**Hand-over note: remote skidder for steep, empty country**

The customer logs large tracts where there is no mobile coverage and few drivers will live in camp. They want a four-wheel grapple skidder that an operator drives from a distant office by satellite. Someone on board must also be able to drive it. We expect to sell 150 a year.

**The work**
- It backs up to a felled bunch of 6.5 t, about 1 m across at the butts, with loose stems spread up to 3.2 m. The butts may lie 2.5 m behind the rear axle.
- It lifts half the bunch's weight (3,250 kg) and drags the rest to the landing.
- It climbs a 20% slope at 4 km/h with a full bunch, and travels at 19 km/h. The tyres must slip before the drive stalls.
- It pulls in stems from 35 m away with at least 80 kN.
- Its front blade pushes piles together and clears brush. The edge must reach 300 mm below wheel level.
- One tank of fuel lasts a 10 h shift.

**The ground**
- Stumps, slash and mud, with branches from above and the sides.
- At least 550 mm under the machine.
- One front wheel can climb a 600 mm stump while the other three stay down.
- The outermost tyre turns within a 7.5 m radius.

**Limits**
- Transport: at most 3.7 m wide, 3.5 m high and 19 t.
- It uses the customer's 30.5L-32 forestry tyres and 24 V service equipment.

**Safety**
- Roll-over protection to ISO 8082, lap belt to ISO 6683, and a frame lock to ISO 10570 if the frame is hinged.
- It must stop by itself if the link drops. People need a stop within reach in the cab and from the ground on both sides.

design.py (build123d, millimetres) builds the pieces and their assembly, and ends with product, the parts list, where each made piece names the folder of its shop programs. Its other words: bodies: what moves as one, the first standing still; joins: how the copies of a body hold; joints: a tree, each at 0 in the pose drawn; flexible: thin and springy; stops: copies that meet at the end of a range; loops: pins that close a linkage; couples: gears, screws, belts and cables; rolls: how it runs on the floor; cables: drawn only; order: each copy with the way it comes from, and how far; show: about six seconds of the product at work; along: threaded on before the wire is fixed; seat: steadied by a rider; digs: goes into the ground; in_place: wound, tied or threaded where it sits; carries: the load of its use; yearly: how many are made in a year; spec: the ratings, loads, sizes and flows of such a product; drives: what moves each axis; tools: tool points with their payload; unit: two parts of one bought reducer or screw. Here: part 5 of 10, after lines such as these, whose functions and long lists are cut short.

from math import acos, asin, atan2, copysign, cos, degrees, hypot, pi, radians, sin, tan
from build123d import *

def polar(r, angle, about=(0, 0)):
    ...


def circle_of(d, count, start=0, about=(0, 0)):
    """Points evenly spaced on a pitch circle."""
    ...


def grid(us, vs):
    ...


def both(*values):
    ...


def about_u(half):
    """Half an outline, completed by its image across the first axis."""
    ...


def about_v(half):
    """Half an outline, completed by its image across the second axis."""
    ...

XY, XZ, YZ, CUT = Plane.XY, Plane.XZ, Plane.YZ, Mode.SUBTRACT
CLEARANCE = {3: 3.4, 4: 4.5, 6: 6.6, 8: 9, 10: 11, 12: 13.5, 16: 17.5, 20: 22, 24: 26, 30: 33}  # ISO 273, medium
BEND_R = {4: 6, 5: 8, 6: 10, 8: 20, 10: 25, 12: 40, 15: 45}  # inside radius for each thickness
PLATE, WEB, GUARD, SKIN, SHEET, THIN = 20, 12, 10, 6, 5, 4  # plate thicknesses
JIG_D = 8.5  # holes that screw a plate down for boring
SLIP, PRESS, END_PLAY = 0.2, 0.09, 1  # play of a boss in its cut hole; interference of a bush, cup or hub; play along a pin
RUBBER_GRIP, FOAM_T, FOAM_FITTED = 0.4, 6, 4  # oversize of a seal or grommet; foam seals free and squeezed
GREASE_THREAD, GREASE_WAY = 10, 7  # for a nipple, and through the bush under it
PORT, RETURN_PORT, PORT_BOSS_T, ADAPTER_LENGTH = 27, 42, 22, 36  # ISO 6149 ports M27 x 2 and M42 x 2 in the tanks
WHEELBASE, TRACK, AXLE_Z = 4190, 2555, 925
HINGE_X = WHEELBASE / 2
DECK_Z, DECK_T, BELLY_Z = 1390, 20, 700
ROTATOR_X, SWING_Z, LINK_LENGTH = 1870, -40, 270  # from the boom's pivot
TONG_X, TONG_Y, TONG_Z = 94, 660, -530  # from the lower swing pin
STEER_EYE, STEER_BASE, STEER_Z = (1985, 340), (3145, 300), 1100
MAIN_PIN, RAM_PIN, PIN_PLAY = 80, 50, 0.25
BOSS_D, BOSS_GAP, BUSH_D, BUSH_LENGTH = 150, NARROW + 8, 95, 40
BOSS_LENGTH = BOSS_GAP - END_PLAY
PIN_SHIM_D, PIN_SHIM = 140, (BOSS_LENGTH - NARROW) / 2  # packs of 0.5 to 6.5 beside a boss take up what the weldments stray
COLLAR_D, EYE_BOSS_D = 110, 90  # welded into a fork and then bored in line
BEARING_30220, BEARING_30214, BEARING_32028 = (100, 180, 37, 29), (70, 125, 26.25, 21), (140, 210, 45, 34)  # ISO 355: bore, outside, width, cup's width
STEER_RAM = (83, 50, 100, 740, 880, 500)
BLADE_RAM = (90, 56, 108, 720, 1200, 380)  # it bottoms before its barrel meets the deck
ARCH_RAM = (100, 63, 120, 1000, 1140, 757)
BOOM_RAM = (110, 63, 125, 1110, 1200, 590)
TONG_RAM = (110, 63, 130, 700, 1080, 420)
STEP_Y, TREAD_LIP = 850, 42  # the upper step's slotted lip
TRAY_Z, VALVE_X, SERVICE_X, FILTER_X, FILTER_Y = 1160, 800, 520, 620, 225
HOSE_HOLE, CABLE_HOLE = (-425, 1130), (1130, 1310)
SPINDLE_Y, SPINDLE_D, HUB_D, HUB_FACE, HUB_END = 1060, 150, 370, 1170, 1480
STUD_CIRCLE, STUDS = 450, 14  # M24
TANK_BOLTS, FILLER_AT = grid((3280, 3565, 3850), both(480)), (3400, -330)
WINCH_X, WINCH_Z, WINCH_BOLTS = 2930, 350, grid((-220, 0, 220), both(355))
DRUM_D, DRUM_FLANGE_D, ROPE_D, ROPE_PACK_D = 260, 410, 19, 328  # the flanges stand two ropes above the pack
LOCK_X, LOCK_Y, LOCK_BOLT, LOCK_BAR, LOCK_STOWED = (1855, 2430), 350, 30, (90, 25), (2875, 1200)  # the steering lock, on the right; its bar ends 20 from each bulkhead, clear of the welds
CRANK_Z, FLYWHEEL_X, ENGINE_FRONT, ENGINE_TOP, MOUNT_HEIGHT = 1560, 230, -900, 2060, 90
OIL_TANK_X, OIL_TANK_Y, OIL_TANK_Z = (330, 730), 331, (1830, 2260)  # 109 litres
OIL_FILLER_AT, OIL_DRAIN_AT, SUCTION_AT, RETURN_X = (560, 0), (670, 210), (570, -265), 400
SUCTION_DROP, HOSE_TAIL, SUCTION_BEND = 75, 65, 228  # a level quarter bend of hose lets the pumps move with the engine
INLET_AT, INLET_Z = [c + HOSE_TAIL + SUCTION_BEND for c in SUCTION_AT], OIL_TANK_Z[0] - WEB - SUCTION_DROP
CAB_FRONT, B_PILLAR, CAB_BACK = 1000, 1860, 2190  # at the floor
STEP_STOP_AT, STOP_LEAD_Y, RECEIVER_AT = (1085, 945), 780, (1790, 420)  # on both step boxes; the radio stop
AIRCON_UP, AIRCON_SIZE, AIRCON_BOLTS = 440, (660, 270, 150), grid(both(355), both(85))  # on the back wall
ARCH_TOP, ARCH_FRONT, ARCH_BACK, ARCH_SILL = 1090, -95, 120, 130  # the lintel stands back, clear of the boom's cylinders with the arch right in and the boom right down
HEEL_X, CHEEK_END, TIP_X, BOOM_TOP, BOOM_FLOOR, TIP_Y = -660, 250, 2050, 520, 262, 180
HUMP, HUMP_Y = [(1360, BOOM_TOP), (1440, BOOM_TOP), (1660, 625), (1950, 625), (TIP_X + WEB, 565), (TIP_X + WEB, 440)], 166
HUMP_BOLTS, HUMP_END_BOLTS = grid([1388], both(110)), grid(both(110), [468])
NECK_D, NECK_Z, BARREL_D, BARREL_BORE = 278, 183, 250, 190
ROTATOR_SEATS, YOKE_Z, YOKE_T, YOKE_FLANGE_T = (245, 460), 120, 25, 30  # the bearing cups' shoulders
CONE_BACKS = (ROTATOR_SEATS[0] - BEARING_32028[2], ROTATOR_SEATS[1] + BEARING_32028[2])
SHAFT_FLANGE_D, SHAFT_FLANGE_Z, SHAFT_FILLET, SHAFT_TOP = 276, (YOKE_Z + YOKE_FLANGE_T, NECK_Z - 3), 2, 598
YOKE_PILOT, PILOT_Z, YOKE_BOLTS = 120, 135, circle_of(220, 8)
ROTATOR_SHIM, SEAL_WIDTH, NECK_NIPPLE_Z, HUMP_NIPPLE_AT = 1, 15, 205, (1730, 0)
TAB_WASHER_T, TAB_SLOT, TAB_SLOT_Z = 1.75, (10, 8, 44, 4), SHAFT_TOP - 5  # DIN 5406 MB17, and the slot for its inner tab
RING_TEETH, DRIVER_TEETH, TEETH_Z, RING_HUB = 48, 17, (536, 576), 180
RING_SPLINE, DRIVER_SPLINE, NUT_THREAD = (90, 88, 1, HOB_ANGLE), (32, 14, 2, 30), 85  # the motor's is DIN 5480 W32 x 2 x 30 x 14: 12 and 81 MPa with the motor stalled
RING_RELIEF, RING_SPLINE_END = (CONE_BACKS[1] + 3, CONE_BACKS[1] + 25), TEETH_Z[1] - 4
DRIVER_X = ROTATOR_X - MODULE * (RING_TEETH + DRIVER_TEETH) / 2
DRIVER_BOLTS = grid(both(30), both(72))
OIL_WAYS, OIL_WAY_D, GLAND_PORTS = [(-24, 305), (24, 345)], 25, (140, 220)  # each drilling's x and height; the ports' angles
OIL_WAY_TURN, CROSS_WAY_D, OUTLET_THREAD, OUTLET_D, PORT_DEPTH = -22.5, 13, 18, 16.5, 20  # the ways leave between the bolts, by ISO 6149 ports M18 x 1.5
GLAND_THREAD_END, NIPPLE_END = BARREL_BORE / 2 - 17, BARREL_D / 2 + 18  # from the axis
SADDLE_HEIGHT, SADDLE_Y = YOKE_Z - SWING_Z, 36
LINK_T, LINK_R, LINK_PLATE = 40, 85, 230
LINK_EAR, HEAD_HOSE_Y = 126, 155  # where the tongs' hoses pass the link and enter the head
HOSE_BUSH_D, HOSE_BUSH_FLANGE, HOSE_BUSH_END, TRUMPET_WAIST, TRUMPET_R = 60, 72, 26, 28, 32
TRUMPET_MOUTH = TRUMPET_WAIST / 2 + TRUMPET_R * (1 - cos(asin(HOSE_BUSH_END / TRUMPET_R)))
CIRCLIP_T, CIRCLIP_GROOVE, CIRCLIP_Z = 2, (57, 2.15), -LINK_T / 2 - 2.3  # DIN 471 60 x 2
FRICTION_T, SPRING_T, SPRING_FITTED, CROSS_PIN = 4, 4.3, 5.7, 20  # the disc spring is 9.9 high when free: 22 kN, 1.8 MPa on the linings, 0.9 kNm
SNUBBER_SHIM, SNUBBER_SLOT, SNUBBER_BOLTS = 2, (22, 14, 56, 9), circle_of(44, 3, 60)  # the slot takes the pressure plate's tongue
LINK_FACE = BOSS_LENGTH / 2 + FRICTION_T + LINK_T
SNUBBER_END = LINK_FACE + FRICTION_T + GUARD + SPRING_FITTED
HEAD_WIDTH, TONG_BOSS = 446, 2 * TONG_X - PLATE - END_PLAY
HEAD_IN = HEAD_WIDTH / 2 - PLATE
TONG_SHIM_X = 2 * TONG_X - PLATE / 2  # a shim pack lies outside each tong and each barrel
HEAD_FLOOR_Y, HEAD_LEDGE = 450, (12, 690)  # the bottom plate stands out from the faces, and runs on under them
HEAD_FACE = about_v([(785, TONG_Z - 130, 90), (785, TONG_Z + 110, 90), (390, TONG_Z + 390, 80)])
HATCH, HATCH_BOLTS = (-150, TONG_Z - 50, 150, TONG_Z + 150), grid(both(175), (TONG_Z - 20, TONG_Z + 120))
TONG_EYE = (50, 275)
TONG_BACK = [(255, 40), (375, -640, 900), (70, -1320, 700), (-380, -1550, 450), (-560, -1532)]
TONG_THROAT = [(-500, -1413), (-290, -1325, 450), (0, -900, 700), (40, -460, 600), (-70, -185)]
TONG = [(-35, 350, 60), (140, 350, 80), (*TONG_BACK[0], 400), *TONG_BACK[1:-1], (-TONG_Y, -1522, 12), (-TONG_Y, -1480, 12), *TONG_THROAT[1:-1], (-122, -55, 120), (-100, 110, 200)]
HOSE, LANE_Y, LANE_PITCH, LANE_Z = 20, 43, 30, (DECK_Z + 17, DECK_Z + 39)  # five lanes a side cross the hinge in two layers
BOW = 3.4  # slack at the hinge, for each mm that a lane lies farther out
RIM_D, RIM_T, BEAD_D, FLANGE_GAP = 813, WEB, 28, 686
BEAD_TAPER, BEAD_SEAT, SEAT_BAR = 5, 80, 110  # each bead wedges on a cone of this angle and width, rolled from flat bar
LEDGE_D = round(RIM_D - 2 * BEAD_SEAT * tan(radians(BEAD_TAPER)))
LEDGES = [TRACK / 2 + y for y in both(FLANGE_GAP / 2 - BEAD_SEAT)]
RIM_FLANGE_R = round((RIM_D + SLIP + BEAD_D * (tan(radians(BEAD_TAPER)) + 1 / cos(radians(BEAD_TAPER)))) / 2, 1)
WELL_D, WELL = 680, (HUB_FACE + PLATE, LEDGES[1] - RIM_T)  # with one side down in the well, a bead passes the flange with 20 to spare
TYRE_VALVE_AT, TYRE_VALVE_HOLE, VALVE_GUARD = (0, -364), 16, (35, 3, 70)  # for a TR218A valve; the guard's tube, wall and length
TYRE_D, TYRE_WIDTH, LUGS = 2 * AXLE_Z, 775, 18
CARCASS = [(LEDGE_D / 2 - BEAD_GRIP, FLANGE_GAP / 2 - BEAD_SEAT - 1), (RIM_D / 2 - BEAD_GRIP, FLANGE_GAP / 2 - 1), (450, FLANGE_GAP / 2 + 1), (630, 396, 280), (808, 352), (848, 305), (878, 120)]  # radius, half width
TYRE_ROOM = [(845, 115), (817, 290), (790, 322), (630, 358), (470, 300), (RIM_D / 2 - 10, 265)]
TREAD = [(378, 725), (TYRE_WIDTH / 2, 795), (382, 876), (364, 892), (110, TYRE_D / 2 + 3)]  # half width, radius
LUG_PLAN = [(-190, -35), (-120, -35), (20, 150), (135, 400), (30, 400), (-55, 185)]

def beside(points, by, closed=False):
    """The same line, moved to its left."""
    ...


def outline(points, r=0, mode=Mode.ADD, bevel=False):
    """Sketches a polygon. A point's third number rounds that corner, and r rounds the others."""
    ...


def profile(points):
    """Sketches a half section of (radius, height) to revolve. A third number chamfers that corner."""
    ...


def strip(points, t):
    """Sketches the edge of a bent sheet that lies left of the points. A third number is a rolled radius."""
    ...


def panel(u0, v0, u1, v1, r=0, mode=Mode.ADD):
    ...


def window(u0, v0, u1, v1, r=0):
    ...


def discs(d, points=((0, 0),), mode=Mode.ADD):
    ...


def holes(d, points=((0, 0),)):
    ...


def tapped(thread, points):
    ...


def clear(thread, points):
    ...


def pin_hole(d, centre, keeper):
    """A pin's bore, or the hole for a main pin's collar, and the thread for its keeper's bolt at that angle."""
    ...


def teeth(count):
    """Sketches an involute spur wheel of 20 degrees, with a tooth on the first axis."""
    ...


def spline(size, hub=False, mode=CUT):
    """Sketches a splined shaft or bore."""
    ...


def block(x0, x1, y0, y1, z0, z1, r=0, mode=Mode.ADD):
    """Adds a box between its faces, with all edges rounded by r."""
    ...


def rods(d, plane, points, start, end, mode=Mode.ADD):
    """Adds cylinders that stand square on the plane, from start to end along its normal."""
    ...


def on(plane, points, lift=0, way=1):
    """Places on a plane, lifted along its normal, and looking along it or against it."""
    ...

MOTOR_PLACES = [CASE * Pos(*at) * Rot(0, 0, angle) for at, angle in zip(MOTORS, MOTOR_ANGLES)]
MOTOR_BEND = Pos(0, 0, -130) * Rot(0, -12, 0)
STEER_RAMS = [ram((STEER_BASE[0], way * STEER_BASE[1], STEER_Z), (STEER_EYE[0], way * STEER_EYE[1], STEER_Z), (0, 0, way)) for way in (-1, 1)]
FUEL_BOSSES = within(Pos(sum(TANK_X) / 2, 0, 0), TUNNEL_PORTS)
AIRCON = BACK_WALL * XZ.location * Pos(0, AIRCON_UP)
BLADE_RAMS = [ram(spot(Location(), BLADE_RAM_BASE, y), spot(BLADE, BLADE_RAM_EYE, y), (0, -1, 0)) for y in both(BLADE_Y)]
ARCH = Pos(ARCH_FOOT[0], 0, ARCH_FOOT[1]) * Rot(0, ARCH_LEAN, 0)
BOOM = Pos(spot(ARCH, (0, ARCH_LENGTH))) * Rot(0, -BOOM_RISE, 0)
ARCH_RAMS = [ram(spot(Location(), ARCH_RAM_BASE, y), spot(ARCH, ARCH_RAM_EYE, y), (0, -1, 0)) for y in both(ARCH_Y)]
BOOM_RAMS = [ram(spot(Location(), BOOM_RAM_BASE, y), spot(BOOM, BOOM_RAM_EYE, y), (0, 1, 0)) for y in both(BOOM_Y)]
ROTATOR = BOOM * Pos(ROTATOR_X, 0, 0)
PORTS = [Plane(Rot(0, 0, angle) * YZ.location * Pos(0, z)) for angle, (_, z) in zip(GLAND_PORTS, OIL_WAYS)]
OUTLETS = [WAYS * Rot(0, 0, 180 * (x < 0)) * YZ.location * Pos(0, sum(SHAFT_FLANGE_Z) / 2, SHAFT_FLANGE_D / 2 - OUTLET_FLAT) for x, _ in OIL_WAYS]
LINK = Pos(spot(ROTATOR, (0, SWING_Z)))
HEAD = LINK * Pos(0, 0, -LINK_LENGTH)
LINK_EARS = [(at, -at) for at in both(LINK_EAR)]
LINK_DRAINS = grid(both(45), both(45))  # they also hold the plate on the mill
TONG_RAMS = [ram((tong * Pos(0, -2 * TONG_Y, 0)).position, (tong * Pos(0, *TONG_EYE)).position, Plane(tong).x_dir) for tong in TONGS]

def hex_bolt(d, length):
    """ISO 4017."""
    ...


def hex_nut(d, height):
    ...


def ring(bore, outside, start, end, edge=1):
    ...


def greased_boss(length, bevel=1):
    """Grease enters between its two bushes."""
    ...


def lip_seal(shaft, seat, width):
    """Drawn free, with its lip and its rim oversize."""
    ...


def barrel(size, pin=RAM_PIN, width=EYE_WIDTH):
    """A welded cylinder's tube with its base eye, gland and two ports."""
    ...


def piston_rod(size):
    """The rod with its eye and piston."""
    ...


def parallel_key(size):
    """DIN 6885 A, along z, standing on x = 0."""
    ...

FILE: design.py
def make_lip_seal_180():
    return lip_seal(RING_HUB, BEARING_32028[1], SEAL_WIDTH)


def make_rotator_shim():
    """Sets the bearings, so that the nut clamps the wheel solid on the shaft's step."""
    with BuildPart() as part:
        with BuildSketch(XY):
            discs(BEARING_32028[0] - 4)
            holes(RING_SPLINE[0])
        extrude(amount=ROTATOR_SHIM)
    return part.part


def make_tab_washer():
    """Its inner tab lies in the shaft's slot, and an outer one is bent up into the nut."""
    with BuildPart() as part:
        with BuildSketch(XY):
            discs(106)
            with PolarLocations(55, 16, 90 + 360 / 17, 360 * 16 / 17):
                Rectangle(9, 7.6)
            holes(NUT_THREAD + 0.2)
            panel(NUT_THREAD / 2 - 3.5, 0.1 - TAB_SLOT[0] / 2, 50, TAB_SLOT[0] / 2 - 0.1)
        extrude(amount=TAB_WASHER_T)
        block(-3.8, 3.8, 51.7, 51.7 + TAB_WASHER_T, 0, 8)
    return part.part


def make_yoke_flange():
    with BuildPart() as part:
        with BuildSketch(XY):
            discs(SHAFT_FLANGE_D)
            holes(YOKE_PILOT)
            clear(20, YOKE_BOLTS)
            holes(JIG_D, circle_of(220, 4, 22.5))
        extrude(amount=YOKE_FLANGE_T)
    return part.part


def make_swing_saddle():
    with BuildPart() as part:
        with BuildSketch(XZ):
            outline(about_v([(100, -100, 98), (110, SADDLE_HEIGHT)]))
            holes(BOSS_D + SLIP)
        extrude(amount=YOKE_T / 2, both=True)
    return part.part


def make_swing_boss():
    with BuildPart() as part:
        add(ring(MAIN_PIN, BOSS_D, -BOSS_LENGTH / 2, BOSS_LENGTH / 2))
        rods(CROSS_PIN, YZ, [(0, 0)], -BOSS_D, BOSS_D, CUT)
    return part.part


def make_rotary_gland():
    with BuildPart() as part:
        add(ring(BEARING_32028[0] + 0.1, BARREL_BORE - 2, OIL_WAYS[0][1] - 28, OIL_WAYS[1][1] + 28))
        for port, (_, z) in zip(PORTS, OIL_WAYS):
            rods(BEARING_32028[0] + 12, XY, [(0, 0)], z - 7, z + 7, CUT)
            rods(12, port, [(0, 0)], 0, BARREL_BORE, CUT)
        rods(20, PORTS[0], [(0, 0)], BARREL_BORE / 2, GLAND_THREAD_END, CUT)
        rods(20, PORTS[1], [(0, 0)], BARREL_BORE / 2, GLAND_THREAD_END, CUT)
    return part.part


def make_gland_nipple():
    with BuildPart() as part:
        rods(22, XY, [(0, 0)], BARREL_BORE / 2 - 1, NIPPLE_END - 14)
        with BuildSketch(XY.offset(NIPPLE_END - 14)):
            RegularPolygon(15, 6)
        extrude(amount=14)
        rods(20, XY, [(0, 0)], BARREL_BORE / 2 - 1, GLAND_THREAD_END + 2)
        rods(11, XY, [(0, 0)], 0, NIPPLE_END, CUT)
    return part.part


def make_rotator_motor():
    with BuildPart() as part:
        with BuildSketch(XY):
            RectangleRounded(124, 184, 35)
            clear(12, DRIVER_BOLTS)
        extrude(amount=12)
        rods(109.9, XY, [(0, 0)], -170, 0)
        block(-54, 0, -10, 10, -170, -100)
        rods(DRIVER_SPLINE[0] + 0.2, XY, [(0, 0)], -60, 12, CUT)
    return part.part


def make_rotator_motor_shaft():
    with BuildPart() as part:
        rods(DRIVER_SPLINE[0], XY, [(0, 0)], BOOM_TOP - 59.8, TEETH_Z[0])
        rods(DRIVER_SPLINE[0] + 10, XY, [(0, 0)], BOOM_TOP + 12.2, TEETH_Z[0])
        with BuildSketch(XY.offset(TEETH_Z[0])):
            spline(DRIVER_SPLINE, mode=Mode.ADD)
        extrude(amount=TEETH_Z[1] - TEETH_Z[0] - 1)
        rods(12, XY, [(0, 0)], TEETH_Z[1] - 1, TEETH_Z[1] - 27, CUT)
    return part.part


def make_rotator_wheel():
    with BuildPart() as part:
        with BuildSketch(XY.offset(TEETH_Z[0])):
            teeth(RING_TEETH)
            spline(RING_SPLINE, True)
        extrude(amount=TEETH_Z[1] - TEETH_Z[0])
        with BuildSketch(XY.offset(CONE_BACKS[1])):
            discs(RING_HUB)
            spline(RING_SPLINE, True)
        extrude(amount=TEETH_Z[0] - CONE_BACKS[1])
        rods(RING_SPLINE[0] + 2, XY, [(0, 0)], CONE_BACKS[1], RING_RELIEF[1], CUT)
    return part.part


def make_rotator_nut():
    with BuildPart() as part:
        with BuildSketch(XY):
            discs(110)
            with PolarLocations(55, 4):
                Rectangle(7, 8, mode=CUT)
        extrude(amount=16)
        rods(NUT_THREAD, XY, [(0, 0)], 0, 16, CUT)
    return part.part


def make_rotator_pinion():
    with BuildPart() as part:
        with BuildSketch(XY.offset(TEETH_Z[0])):
            teeth(DRIVER_TEETH)
            spline(DRIVER_SPLINE, True)
        extrude(amount=TEETH_Z[1] - TEETH_Z[0])
    return part.part


def make_gear_cover_top():
    """Bedded in sealant. Its nipple greases the teeth."""
    with BuildPart() as part:
        with BuildSketch(XZ):
            strip(HUMP, SKIN)
        extrude(amount=HUMP_Y, both=True)
        rods(CLEARANCE[12], XY, HUMP_BOLTS, BOOM_TOP, BOOM_TOP + SKIN, CUT)
        rods(CLEARANCE[12], YZ, HUMP_END_BOLTS, TIP_X, TIP_X + WEB + SKIN, CUT)
        rods(GREASE_THREAD, XY, [HUMP_NIPPLE_AT], HUMP[2][1], HUMP[2][1] + SKIN, CUT)
    return part.part


def make_gear_cover_side():
    with BuildPart() as part:
        with BuildSketch(XZ):
            outline([HUMP[1], *[(*p, BEND_R[SKIN]) for p in HUMP[2:5]], (TIP_X + WEB, BOOM_TOP)])
        extrude(amount=SKIN / 2, both=True)
    return part.part


def make_boom_barrel():
    return barrel(BOOM_RAM)


def make_boom_rod():
    return piston_rod(BOOM_RAM)


# ---- Swing link, grapple and winch


def make_link_plate():
    with BuildPart() as part:
        with BuildSketch(XY) as plan:
            RectangleRounded(LINK_PLATE, LINK_PLATE, 25)
            discs(HOSE_BUSH_D + 32, LINK_EARS)
            fillet([v for v in plan.vertices() if v.X * v.Y < 0 and max(abs(v.X), abs(v.Y)) < LINK_PLATE / 2 + 1], 20)
            holes(HOSE_BUSH_D, LINK_EARS)
            holes(10, LINK_DRAINS)
        extrude(amount=LINK_T / 2, both=True)
    return part.part


def make_hose_bush():
    """A tong hose slides through it, and bends over the trumpet of its bore."""
    r, flange, end = (HOSE_BUSH_D - SLIP) / 2, HOSE_BUSH_FLANGE / 2, HOSE_BUSH_END
    with BuildPart() as part:
        with BuildSketch(XZ):
            profile([(TRUMPET_MOUTH, -end), (r, -end, 0.5), (r, LINK_T / 2), (flange, LINK_T / 2), (flange, end, 1), (TRUMPET_MOUTH, end)])
            with BuildLine():
                ThreePointArc((TRUMPET_MOUTH, end), (TRUMPET_WAIST / 2, 0), (TRUMPET_MOUTH, -end))
                Line((TRUMPET_MOUTH, -end), (TRUMPET_MOUTH, end))
            make_face()
            window(CIRCLIP_GROOVE[0] / 2, CIRCLIP_Z, flange, CIRCLIP_Z + CIRCLIP_GROOVE[1])
        revolve(axis=Axis.Z)
    return part.part


def make_circlip():
    with BuildPart() as part:
        with BuildSketch(XY):
            discs(CIRCLIP_GROOVE[0] + 11)
            holes(CIRCLIP_GROOVE[0])
            window(0, -3, HOSE_BUSH_D, 3)
        extrude(amount=CIRCLIP_T)
    return part.part


def make_link_lug():
    with BuildPart() as part:
        with BuildSketch(XZ):
            outline(about_v([(LINK_R, (LINK_T - LINK_LENGTH) / 2), (LINK_R, LINK_R, LINK_R)]))
            holes(BUSH_D)
        extrude(amount=LINK_T / 2, both=True)
        rods(GREASE_THREAD, YZ, [(0, 0)], 0, BOSS_D, CUT)
    return part.part


def make_friction_disc():
    return ring(MAIN_PIN + 1, BOSS_D, 0, FRICTION_T, 0.5)


def make_head_top_plate():
    with BuildPart() as part:
        with BuildSketch(XY):
            Rectangle(2 * HEAD_IN, 660)
            holes(70, grid([0], both(HEAD_HOSE_Y)))
        extrude(amount=YOKE_T)
    return part.part


def make_head_face():
    with BuildPart() as part:
        with BuildSketch(YZ):
            outline(HEAD_FACE)
            pin_hole(MAIN_PIN, (-TONG_Y, TONG_Z), 0)
            pin_hole(MAIN_PIN, (TONG_Y, TONG_Z), 180)
            window(*HATCH, 50)
            tapped(12, HATCH_BOLTS)
        extrude(amount=PLATE / 2, both=True)
    return part.part


def make_head_bottom_plate():
    with BuildPart() as part:
        with BuildSketch(XY):
            edge, end = HEAD_WIDTH / 2 + HEAD_LEDGE[0], HEAD_LEDGE[1]
            outline(about_u(about_v([(edge, end, 10), (HEAD_IN, end), (HEAD_IN, HEAD_FLOOR_Y, 10)])))
        extrude(amount=PLATE)
    return part.part


def make_head_tie():
    # Ties the two tong pins together in their middles
    with BuildPart() as part:
        with BuildSketch(YZ):
            SlotCenterToCenter(2 * TONG_Y, 200)
            panel(-HEAD_FLOOR_Y, HEAD_FACE[0][1] - TONG_Z, HEAD_FLOOR_Y, 0)
            holes(COLLAR_D + SLIP, grid(both(TONG_Y), [0]))
        extrude(amount=PLATE / 2, both=True)
    return part.part


def make_head_boss():
    return ring(MAIN_PIN, COLLAR_D, TONG_SHIM_X + PIN_SHIM, HEAD_WIDTH / 2)


def make_tong_side():
    with BuildPart() as part:
        with BuildSketch(YZ):
            outline(TONG)
            holes(BOSS_D + SLIP)
            pin_hole(RAM_PIN, TONG_EYE, 300)
        extrude(amount=PLATE / 2, both=True)
    return part.part


def make_tong_back():
    with BuildPart() as part:
        with BuildSketch(YZ):
            strip(beside(TONG_BACK[::-1], 8), GUARD)
        extrude(amount=BOSS_GAP / 2, both=True)
    return part.part


def make_tong_throat():
    with BuildPart() as part:
        with BuildSketch(YZ):
            strip(beside(TONG_THROAT[::-1], 8), GUARD)
        extrude(amount=BOSS_GAP / 2, both=True)
    return part.part


def make_tong_tip():
    with BuildPart() as part:
        with BuildSketch(XY):
            panel(-BOSS_GAP / 2, 0, BOSS_GAP / 2, 190)
        extrude(amount=YOKE_T / 2, both=True)
    return part.part


def make_tong_boss():
    return greased_boss(TONG_BOSS)


def make_tong_barrel():
    return barrel(TONG_RAM, MAIN_PIN, TONG_BOSS)


def make_tong_rod():
    return piston_rod(TONG_RAM)


def make_head_hatch():
    with BuildPart() as part:
        with BuildSketch(YZ):
            panel(HATCH[0] - 50, HATCH[1] - 30, HATCH[2] + 50, HATCH[3] + 30, 60)
            clear(12, HATCH_BOLTS)
        extrude(amount=SKIN / 2, both=True)
    return part.part


def make_swing_pin():
    """Pinned to the boss, so that the snubber's plate, spring and cap turn with it."""
    r = (MAIN_PIN - PIN_PLAY) / 2
    with BuildPart() as part:
        with BuildSketch(XZ):
            profile([(0, -LINK_FACE - 4), (r, -LINK_FACE - 4, 2), (r, SNUBBER_END - SNUBBER_SHIM, 2), (0, SNUBBER_END - SNUBBER_SHIM)])
        revolve(axis=Axis.Z)
        rods(CROSS_PIN, YZ, [(0, 0)], -r, r, CUT)
        rods(12, XY, SNUBBER_BOLTS, SNUBBER_END - 32, SNUBBER_END, CUT)
        with Locations((MAIN_PIN / 2 - SNUBBER_SLOT[3], 0, SNUBBER_END - SNUBBER_SHIM)):
            add(parallel_key(SNUBBER_SLOT), mode=CUT)
    return part.part


def make_spring_pin():
    # Drawn as fitted and without its slot
    return ring(12, CROSS_PIN, -70, 70)


def make_pressure_plate():
    with BuildPart() as part:
        with BuildSketch(XY):
            discs(160)
            holes(MAIN_PIN + 1)
            panel(MAIN_PIN / 2 - SNUBBER_SLOT[3] + 0.5, SLIP - SNUBBER_SLOT[0] / 2, 50, SNUBBER_SLOT[0] / 2 - SLIP, 1)
        extrude(amount=GUARD)
    return part.part


def make_disc_spring():
    with BuildPart() as part:
        with BuildSketch(XZ):
            profile([(80, 0), (80, SPRING_T), (41, SPRING_FITTED), (41, SPRING_FITTED - SPRING_T)])
        revolve(axis=Axis.Z)
    return part.part


def make_snubber_shim():
    """Comes out when the linings have worn by its thickness."""
    with BuildPart() as part:
        with BuildSketch(XY):
            discs(MAIN_PIN - 4)
            clear(12, SNUBBER_BOLTS)
        extrude(amount=SNUBBER_SHIM)
    return part.part


def make_snubber_cap():
    with BuildPart() as part:
        with BuildSketch(XZ):
            profile([(0, 0), (82, 0), (82, -15, 1), (89, -15, 1), (89, 20, 6), (0, 20)])
        revolve(axis=Axis.Z)
        rods(CLEARANCE[12], XY, SNUBBER_BOLTS, 0, 20, CUT)
    return part.part


def make_winch():
    """Gear case on the left, motor and brake on the right, tied over the drum."""
    with BuildPart() as part:
        for way in (-1, 1):
            block(-250, 250, 262 * way, 376 * way, 0, 25)
            with BuildSketch(XZ.offset(262 * way)):
                outline(about_v([(170, 10), (200, WINCH_Z)]))
                discs(500, [(0, WINCH_Z)])
                window(-108, 62, 108, 136, 30)
            extrude(amount=70 * way)
        rods(330, XZ, [(0, WINCH_Z)], 330, 360)
        rods(150, XZ, [(-120, WINCH_Z - 110)], 330, 375)
        rods(22, XZ, circle_of(420, 10, 0, (0, WINCH_Z)), 330, 342)
        rods(220, XZ, [(0, WINCH_Z)], -375, -330)
        rods(40, XZ, [polar(228, angle, (0, WINCH_Z)) for angle in (90, 135, 180)], -265, 265)
        rods(90.2, XZ, [(0, WINCH_Z)], -320, 320, CUT)
        rods(CLEARANCE[20], XY, WINCH_BOLTS, 0, 25, CUT)
    return part.part


def make_winch_drum():
    with BuildPart() as part:
        with BuildSketch(XZ):
            profile(about_u([(0, 315), (45, 315), (45, 261.5), (DRUM_FLANGE_D / 2, 261.5), (DRUM_FLANGE_D / 2, 240), (DRUM_D / 2, 240)]))
        revolve(axis=Axis.Z)
    return part.part


def make_winch_rope():
    # Two layers, drawn as the ring that they fill
    return ring(DRUM_D, ROPE_PACK_D, -240, 240, 6)


# ---- Wheels


def hoop(d, start, end):
    with BuildPart() as part:
        with BuildSketch(XY.offset(start)):
            discs(d)
            holes(d - 2 * RIM_T)
        extrude(amount=end - start)
    return part.part


def make_rim_barrel():
    """Runs from the inner bead's seat to the wheel's disc."""
    return hoop(LEDGE_D, LEDGES[0], WELL[0])


def make_rim_seat():
    """A bead's tapered seat, with the bead's heel at z = 0."""
    # It is too large for the knurling lathe. At 2.4 bar both beads and flanges grip 175 kN without a knurl, against 111 kN of drive
    with BuildPart() as part:
        with BuildSketch(XZ):
            with Locations(Pos(RIM_D / 2, 0) * Rot(0, 0, -BEAD_TAPER)):
                toe = -BEAD_SEAT / cos(radians(BEAD_TAPER))
                panel(-RIM_T, toe, 0, toe + SEAT_BAR)
        revolve(axis=Axis.Z)
    return part.part


def make_rim_band():
    """The floor of the drop well, whose inner wall is the wheel's disc."""
    return hoop(WELL_D, *WELL)


def make_well_wall():
    with BuildPart() as part:
        with BuildSketch(XY):
            discs(LEDGE_D)
            holes(WELL_D - 2 * RIM_T)
            holes(TYRE_VALVE_HOLE, [TYRE_VALVE_AT])
        extrude(amount=RIM_T)
    return part.part


def make_valve_guard():
    d, wall, length = VALVE_GUARD
    with BuildPart() as part:
        with BuildSketch(XY):
            discs(d)
            holes(d - 2 * wall)
        extrude(amount=length)
    return part.part


def make_tyre_valve():
    """Its rubber foot is part of the tube."""
    neck = (TYRE_VALVE_HOLE + RUBBER_GRIP) / 2
    with BuildPart() as part:
        with BuildSketch(XZ):
            profile([(0, -4), (17, -4), (17, 0), (neck, 0), (neck, RIM_T + 6, 2), (4, RIM_T + 6), (4, 52), (5, 52), (5, 66, 1), (0, 66)])
        revolve(axis=Axis.Z)
        rods(4, XY, [(0, 0)], -4, 60, CUT)
    return part.part


def make_rim_flange():
    with BuildPart() as part:
        Torus(RIM_FLANGE_R, BEAD_D / 2)
    return part.part


def make_wheel_disc():
    with BuildPart() as part:
        with BuildSketch(XY):
            discs(LEDGE_D - 2 * RIM_T - SLIP)
            holes(HUB_D + 1)
            clear(24, circle_of(STUD_CIRCLE, STUDS))
        extrude(amount=PLATE)
    return part.part


def make_tyre():
    with BuildPart() as part:
        with BuildPart(mode=Mode.PRIVATE) as lug:
            with BuildSketch(YZ):
                outline(about_v(TREAD))
            extrude(amount=TYRE_D / 4, both=True)
            with BuildSketch(XY):
                outline(LUG_PLAN)
            extrude(amount=TYRE_D, dir=(0, 0, 1), mode=Mode.INTERSECT)
            rods(TYRE_D, XZ, [(0, 0)], -TYRE_WIDTH, TYRE_WIDTH, Mode.INTERSECT)
        with BuildSketch(XY):
            outline(about_u(CARCASS))
        revolve(axis=Axis.Y)
        hands = (lug.part, lug.part.mirror(XZ))
        add([hands[k % 2].rotate(Axis.Y, 180 * k / LUGS) for k in range(2 * LUGS)])
        with BuildSketch(XY):
            outline(about_u(TYRE_ROOM))
        revolve(axis=Axis.Y, mode=CUT)
    return part.part


def make_wheel_nut():
    return hex_nut(24, 21.5)


# ---- Bolts


def make_bolt_m6x12():
    return hex_bolt(6, 12)


def make_bolt_m6x16():
    return hex_bolt(6, 16)


def make_bolt_m6x25():
    return hex_bolt(6, 25)


def make_bolt_m8x12():
    return hex_bolt(8, 12)


def make_bolt_m8x16():
    return hex_bolt(8, 16)


def make_bolt_m8x20():
    return hex_bolt(8, 20)


def make_bolt_m10x20():
    return hex_bolt(10, 20)


def make_bolt_m10x25():
    return hex_bolt(10, 25)


def make_bolt_m10x30():
    return hex_bolt(10, 30)


def make_bolt_m12x20():
    return hex_bolt(12, 20)


def make_bolt_m12x25():
    return hex_bolt(12, 25)


def make_bolt_m12x30():
    return hex_bolt(12, 30)


def make_bolt_m12x40():
    return hex_bolt(12, 40)


def make_bolt_m12x50():
    return hex_bolt(12, 50)


def make_bolt_m16x30():
    return hex_bolt(16, 30)


def make_bolt_m16x40():
    return hex_bolt(16, 40)


def make_bolt_m16x50():
    return hex_bolt(16, 50)


def make_bolt_m16x80():
    return hex_bolt(16, 80)


def make_bolt_m16x150():
    return hex_bolt(16, 150)


def make_bolt_m20x45():
    return hex_bolt(20, 45)


def make_bolt_m20x50():
    return hex_bolt(20, 50)


def make_bolt_m24x75():
    return hex_bolt(24, 75)


def make_bolt_m24x100():
    return hex_bolt(24, 100)


def make_bolt_m24x200():
    return hex_bolt(24, 200)


# ---- Words for the product's lists

S355, S235 = "structural steel S355", "mild steel S235"
YELLOW, DARK, WORN, EDGE, GLAZING = "#e9ab14 paint", "#232a33 paint", "#b39a6e paint", "#74747c paint", "#1d2528 plastic"  # the panes are smoked
PITCH = {3: 0.5, 4: 0.7, 6: 1, 10: 1.5, 12: 1.75, 16: 2, OUTLET_THREAD: 1.5, 20: 2.5, 24: 3, PORT: 2, RETURN_PORT: 2, LOCK_BOLT: 2, NUT_THREAD: 2}
X, Y, Z = [1, 0, 0], [0, 1, 0], [0, 0, 1]
SIDES = ("left", "right")
BAY_NAMES = [f"{side} {end} bay" for side in SIDES for end in ("front", "rear")]
AXLE_UNIT = "planetary axle reducer 24:1 with locking differential and wet disc brakes, 45 kNm a wheel"
MOTOR_UNIT = "variable bent-axis hydraulic motor 250 cc, 450 bar, 1790 Nm"
HINGE_SHAFT_UNIT = "double-jointed cardan shaft with slip spline, flanges 150, 560 long, 8 kNm"
FRONT_SHAFT_UNIT = "cardan shaft with slip spline, flanges 150, 850 to 900 long, 8 kNm"
REAR_SHAFT_UNIT = "cardan shaft with slip spline and flanged support bearing, flanges 150, 1320 to 1370 long, 8 kNm"
ENGINE_UNIT = "diesel engine 6.7 l, 194 kW at 2200 rpm, with reversing fan, 24 V starter, 80 A alternator and refrigerant compressor"
SEAT_UNIT = "air suspension seat with locking 100 degree turntable, ISO 6683 belt anchorages, seat switch and two CAN joysticks"
STOP_UNIT = "emergency stop station, 40 mm head, twist release, 2 NC, 24 V 3 A"
MOUNT_UNIT = "two-piece centre-bonded ROPS cab mount 110, with steel sleeve for an M24 bolt"
WIPER_UNIT = "through-glass wiper motor 24 V 2 A, 8 Nm, self-parking, with arm and 280 blade"
LATCH_UNIT = "cab door latch with lever handles inside and out, detent and ramped tongue"
ORBITAL_UNIT = "orbital hydraulic motor 315 cc, 210 bar, 900 Nm, with crossover reliefs"
WINCH_UNIT = "hydraulic planetary skidder winch 100 kN with motor and brake"


def copies(piece, first, last):
    return [f"{piece}-{k}" for k in range(first, last + 1)]


def joined(how, piece, others):
    return [[piece, other, how] for other in others]


def xyz(v):
    return [round(c, 5) for c in (v.position if isinstance(v, Location) else v)]


def threads(d, plane, points, start, end, male=False, pitch=None):
    return [{"male": male, "d": d, "pitch": pitch or PITCH[d], "from": xyz(a), "to": xyz(b)} for a, b in zip(on(plane, points, start), on(plane, points, end))]


def hinge(name, base, moves, at, axis, **more):
    return {"name": name, "type": "hinge", "on": base, "moves": moves, "at": xyz(at), "axis": xyz(axis), **more}


def slide(name, base, moves, at, axis, **more):
    return {**hinge(name, base, moves, at, axis, **more), "type": "slide"}


# Each pair of cylinders: its places and size, the body under the barrels and the body at the rods
RAMS = {
    "steering": (STEER_RAMS, STEER_RAM, "rear", "front"),
    "blade": (BLADE_RAMS, BLADE_RAM, "front", "blade"),
    "arch": (ARCH_RAMS, ARCH_RAM, "rear", "arch"),
    "boom": (BOOM_RAMS, BOOM_RAM, "rear", "boom"),
    "tong": (TONG_RAMS, TONG_RAM, "head", "{} tong"),
}


def ram_joints():
    for name, (places, size, base, _) in RAMS.items():
        for side, (foot, eye) in zip(SIDES, places):
            out = (eye.position - foot.position).length - size[4]
            yield hinge(f"{side} {name} barrel", base, f"{side} {name} barrel", foot, Plane(foot).y_dir)
            yield slide(f"{side} {name} rod", f"{side} {name} barrel", f"{side} {name} rod", eye, Plane(eye).z_dir, range=[round(-out, 2), round(size[5] - out, 2)])


def ram_loops():
    for name, (places, _, _, link) in RAMS.items():
        for side, (_, eye) in zip(SIDES, places):
            yield {"between": [f"{side} {name} rod", link.format(side)], "at": xyz(eye), "axis": xyz(Plane(eye).y_dir)}


def cable(d, body, *route, finish="black rubber"):
    """A hose or lead along straight legs with rounded corners. A name in the route hangs the next corner free, as slack on the way to that body."""
    spots, bodies, through = [], [], []
    for p in route:
        if isinstance(p, str):
            body = p
        else:
            spots.append(Vector(p))
            bodies.append(body)
    legs, corners = [b - a for a, b in zip(spots, spots[1:])], range(1, len(spots) - 1)
    free, back = [k for k in corners if bodies[k] != bodies[k - 1]], [0] * len(spots)
    for k in corners:
        radius = (4 if {k - 1, k + 1} & set(free) else 8) * d
        back[k] = min(legs[k - 1].length / (1 + (k > 1)), legs[k].length / (1 + (k + 1 in corners)), radius * tan(radians(legs[k - 1].get_angle(legs[k])) / 2))

    def hold(body, k, leg, by):
        at = spots[k] + leg.normalized() * by
        if not through or (at - Vector(through[-1][1])).length > 2:
            through.append([body, [round(c, 1) for c in at], [round(c, 3) for c in leg.normalized()]])

    hold(bodies[0], 0, legs[0], 0)
    for k in corners:
        hold(bodies[k - 1], k, legs[k - 1], back[k - 1] - legs[k - 1].length if k in free else -back[k])
        hold(bodies[k], k, legs[k], legs[k].length - back[k + 1] if k in free else back[k])
    hold(body, -1, legs[-1], 0)
    return {"d": d, "finish": finish, "through": through}


def seen(frame, *points):
    return [(frame * Pos(*p)).position for p in points]


def port(name, side, chamber, back=200):
    """The way along a barrel, from its base into the port of the piston's side (-1) or the rod's side (1)."""
    places, size = RAMS[name][:2]
    return seen(places[side > 0][0], *[(size[2] / 2 + 17, 13 * chamber, 150 - z) for z in (back, 0)])


def lane(k, layer, side):
    return side * (LANE_Y + LANE_PITCH * k), LANE_Z[layer]


def over_hinge(y, z):
    """Through both guides. The farther out a hose lies, the wider it bows, as slack for steering."""
    bow = copysign(max(60, BOW * (abs(y) - LANE_Y) + 100), y)
    return [(1300, y, z), (1800, y, z), "rear", (HINGE_X + 40, y + bow, z), (2470, y, z)]


def trunk(y, z):
    """From the valve bank, under the cab and over the hinge."""
    x = VALVE_X + 60 - (z - LANE_Z[0])
    return [(x, y, TRAY_Z + 140), (x, y, z), *over_hinge(y, z)]


def work_hoses():
    for side, name in zip((-1, 1), SIDES):
        for line in (0, 1):
            chamber = side * (2 * line - 1)
            # Rotator motor and rotary gland: through the arch's guides on either side of the fairlead, round the boom's pivot and into its throat
            y, z = lane(line, 1, side)
            up_the_arch = [(4040, y, z), "arch", *seen(ARCH, (-15, y, -90), (-65, y + 107 * side, 260), (ARCH_FRONT - 35, y + 107 * side, 930), (ARCH_FRONT - 35, y, 1150)), "boom", *seen(ARCH, (150, y, 1160)), *seen(BOOM, (250, y, 205), (500, y, 400), (1200, y, 400))]
            nipple = seen(ROTATOR * PORTS[side < 0].location, (0, 0, 205), (0, 0, NIPPLE_END))
            to_the_tip = [*seen(BOOM, (1480, 128 * side, OIL_WAYS[side < 0][1])), *nipple] if line else seen(BOOM, (1400, 0, 385 + 20 * side), (DRIVER_X - 54, 0, 385 + 20 * side))
            yield cable(HOSE, "front", *trunk(y, z), *up_the_arch, *to_the_tip)
            # Boom, steering, arch and blade cylinders
            y, z = lane(line, 0, side)
            yield cable(HOSE, "front", *trunk(y, z), (3500, y, z), (3850, y + 85 * side, z), f"{name} boom barrel", *seen(BOOM_RAMS[side > 0][0], *[(78, -side * off, 181 - 22 * line) for off in (150 - 25 * line, 30)]))
            y, z = lane(2 + line, 0, side)
            yield cable(HOSE, "front", *trunk(y, z), (2620, y, z), (2720, y, 1320), f"{name} steering barrel", (2800 + 50 * line, y, STEER_Z + 26 * line - 13), *seen(STEER_RAMS[side > 0][0], (80, 13 * chamber, 170)))
            y, z = lane(4, line, side)
            yield cable(HOSE, "front", *trunk(y, z), (2565, y, z), (2620 - 20 * line, side * 260, z + 40 + 20 * line), f"{name} arch barrel", *port("arch", side, -chamber, 480 + 60 * line))
            x, y, z = HOSE_HOLE[0], side * (365 + 24 * line), HOSE_HOLE[1] + 22 * line - 11
            start = [(VALVE_X + 40 + 24 * line, side * 255, 1250), (VALVE_X + 40 + 24 * line, y, 1250), (400, y, 1290), (-150, y, 1290), (x + 25, y - side * 42, 1280), (x + 25, y - side * 42, z)]
            yield cable(HOSE, "front", *start, (x, side * 482, z), f"{name} blade barrel", (x - 25, side * (580 + 22 * line), z), port("blade", side, -chamber)[1])
        y, z = lane(3, 1, side)
        yield cable(HOSE, "front", *trunk(y, z), (2605, y, z), (2590, 130 + 40 * side, 1660 - 20 * side), (2620, 297, 1730 - 20 * side), (WINCH_X - 249, 297, 1730 - 20 * side))
        # From one of the rotator's drillings to a tong cylinder, and on to the same chamber of the other.
        # The hose slides in a trumpet bush in the link's ear, and draws its slack for both swings from a loop inside the head
        near, far = TONG_RAMS[side > 0][0], TONG_RAMS[side < 0][0]
        hand, wall = Rot(0, 0, 90 - 90 * side), HEAD_IN - 22
        ear = seen(LINK * hand, *[(LINK_EAR, -LINK_EAR, z - LINK_LENGTH / 2) for z in (55, -55)])
        loop = seen(HEAD * hand, (50, -HEAD_HOSE_Y, 0), (0, -HEAD_HOSE_Y, -120), (0, -HEAD_HOSE_Y, -255), (wall, -170, -275), (wall, -170, -560), (wall, -320, -560), (wall, -320, -380))
        outlet = seen(ROTATOR * OUTLETS[side > 0], (0, -36, 24), (0, -110, 24))
        yield cable(HOSE, "rotator", *outlet, "link", *seen(LINK * hand, (175, -75, 10 * side - 15)), *ear, "head", *loop, f"{name} tong barrel", *seen(near, (330, 15 * side, 290), (95, 15 * side, 180)))
        yield cable(HOSE, f"{name} tong barrel", *seen(near, (95, 15 * side, 160), (150, 15 * side, 250)), f"{SIDES[side < 0]} tong barrel", *seen(HEAD, (0, 0, -215 + 15 * side)), *seen(far, (150, 15 * side, 250), (95, 15 * side, 160)))

def engine_hoses():
    floor, head = OIL_TANK_Z[0] - PORT_BOSS_T, TRAY_Z - GUARD - 45  # the tank's and the filters' ports
    # Tank to pumps, work pump to valve bank, valve bank to the left filter, gear pump to accumulator
    yield cable(76, "front", (SUCTION_AT[0] + HOSE_TAIL, SUCTION_AT[1], INLET_Z), (INLET_AT[0], SUCTION_AT[1], INLET_Z), (INLET_AT[0], INLET_AT[1] - HOSE_TAIL, INLET_Z))
    yield cable(32, "front", (745, 0, CRANK_Z - 85), (745, 0, TRAY_Z + 140))
    yield cable(40, "front", (VALVE_X + 30, -255, 1205), (VALVE_X + 30, -430, 1205), (FILTER_X, -430, head), (FILTER_X, -FILTER_Y - 68, head))
    yield cable(12, "front", (810, 0, CRANK_Z - 70), (790, -20, 1380), (660, -45, 1320), (640, -25, 1205), (SERVICE_X + 50, -25, 1205))
    # The pumps' case oil to the cooler, and from there to the right filter
    yield cable(32, "front", (320, -135, CRANK_Z), (320, -265, CRANK_Z - 50), (220, -290, 1425), (-1090, -240, 1440))
    yield cable(32, "front", (-1090, 240, 1440), (-100, 275, 1425), (150, 285, 1230), (270, 430, 1225), (400, 430, 1225), (FILTER_X, 430, head), (FILTER_X, FILTER_Y + 68, head))
    for side, motor in zip((-1, 1), MOTOR_PLACES):
        y = side * FILTER_Y
        yield cable(40, "front", (FILTER_X - 68, y, head), (430, y, head), (RETURN_X, y, 1520), (RETURN_X, y, floor - ADAPTER_LENGTH))  # filter to tank
        body = motor * MOTOR_BEND
        for line in (0, 1):  # drive loop
            x, y, z = 520 - 60 * line, side * (260 + 42 * line), CRANK_Z - 20 + 40 * line
            yield cable(38, "front", (x, side * 135, z), (x, y, z), (800, y, z), (890 + 30 * line, side * (265 + 30 * line), 1440), (980 + 40 * line, side * (300 + 42 * line), 1290), *seen(body, (90, side * (25 - 50 * line), -235 + 30 * line)))
        yield cable(HOSE, "front", *seen(body, (0, 0, -260)), (960, side * 205, 1150), (950, side * 205, 1480), (590, side * 150, CRANK_Z - 30), (558, side * 118, CRANK_Z - 30))  # motor's case drain
        yield cable(45, "front", (-700, side * 140, 1990), (-850, side * 300, 2080), (-1090, side * 300, 2120))  # charge air
        yield cable(45, "front", (-820, side * 190, 1560), (-950, side * 310, 1500), (-1090, side * 310, 1490))  # coolant
    yield cable(75, "front", (-650, -55, ENGINE_TOP + 110), (-620, -270, ENGINE_TOP + 50), (-420, -280, CRANK_Z + 370))
    yield cable(75, "front", (-250, -250, CRANK_Z + 424), (-250, -215, ENGINE_TOP + 22), finish="stainless steel")
    # Fuel from the rear tank and back, and between the tank's halves
    for k, (y, z) in enumerate((lane(2, 1, -1), (-22, LANE_Z[1]))):
        neck = (FILLER_AT[0] - 24, FILLER_AT[1] + 24, DECK_Z + 34 + 15 * k)
        to_the_cab = [(-100 - 30 * k, -190, 1470), (-60 - 30 * k, -250, 1400), (200, -310 - 15 * k, 1310), (650, -310 - 15 * k, 1310), (720 - 25 * k, -230, z), (760 - 25 * k, y, z)]
        yield cable(12, "front", *to_the_cab, *over_hinge(y, z), (3150, y, z), (3260, y - 40, z + 30 + 15 * k), (3330, -240, z + 15 + 15 * k), neck)
    yield cable(25, "rear", *[seen(boss, (0, 0, PORT_BOSS_T + ADAPTER_LENGTH))[0] for boss in FUEL_BOSSES[:2]])
    # From the brake valve to both axles and to the parking brake
    y, z = lane(2, 1, 1)
    yield cable(12, "front", (SERVICE_X + 50, 25, 1205), (620, 25, 1205), (660, y, z), *over_hinge(y, z), (3990, y, z), (4100, y, 1250), (WHEELBASE, y, AXLE_Z + 248))
    yield cable(12, "front", (SERVICE_X - 50, 0, 1205), (300, 0, 1205), "front axle", (115, 0, 1235), (90, 0, AXLE_Z + 233))
    yield cable(12, "front", (SERVICE_X + 50, 0, 1205), (615, 0, 1205), (640, 28, 1325), (1000, 28, 1325), (1680, 40, 1325), (1680, 40, AXLE_Z + 215))
    # From its lock valves to both differentials, and its return to the valve bank's tank gallery
    yield cable(12, "front", (SERVICE_X - 50, -25, 1205), (300, -25, 1205), "front axle", (115, -25, 1235), (90, -25, AXLE_Z + 233))
    yield cable(12, "front", (SERVICE_X + 50, 55, 1205), (612, 55, 1205), (612, 55, z), (790, 45, z), (815, 22, z), *over_hinge(22, z), (3990, 22, z), (4100, 22, 1250), (WHEELBASE, 22, AXLE_Z + 250))
    yield cable(16, "front", (SERVICE_X, -115, 1205), (SERVICE_X, -320, 1205), (VALVE_X - 45, -320, 1205), (VALVE_X - 45, -255, 1205))
    # Under the cab to the air conditioner: refrigerant on the left, from compressor and condenser, and the engine's coolant on the right
    ends = {
        -458: [(-940, -458, 1462), (-1010, -362, 1560), (-1090, -362, 1560)], -435: [(-560, -435, 1462), (-600, -260, CRANK_Z + 170), (ENGINE_FRONT + 180, -260, CRANK_Z + 170)],
        435: [(-600, 435, 1462), (-600, 190, CRANK_Z)], 458: [(-650, 458, 1462), (-650, 190, CRANK_Z)],
    }
    for y, end in ends.items():
        drop = seen(AIRCON, *[(y - copysign(160, y), -AIRCON_SIZE[1] / 2 - down, 60) for down in (0, 70)])
        yield cable(19, "front", *drop, (CAB_BACK + 75, y, 1600), (CAB_BACK + 75, y, 1462), *end)
    yield cable(16, "front", (-850, -305, CRANK_Z + 170), (-850, -375, CRANK_Z + 170), (-1000, -362, 1620), (-1090, -362, 1620))


def to_step_stop(side, off):
    """Through the frame's grommet and down through the battery shelf."""
    x, z = STEP_STOP_AT[0] + off, CABLE_HOLE[1] + 22
    return [(CABLE_HOLE[0] - 6 + off, side * 370, z), (CABLE_HOLE[0] - 6 + off, side * 540, z), (1040 + off, side * 580, 1280), (x, side * STOP_LEAD_Y, 1150), (x, side * STOP_LEAD_Y, STEP_STOP_AT[1]), (x, side * STEP_Y, STEP_STOP_AT[1])]
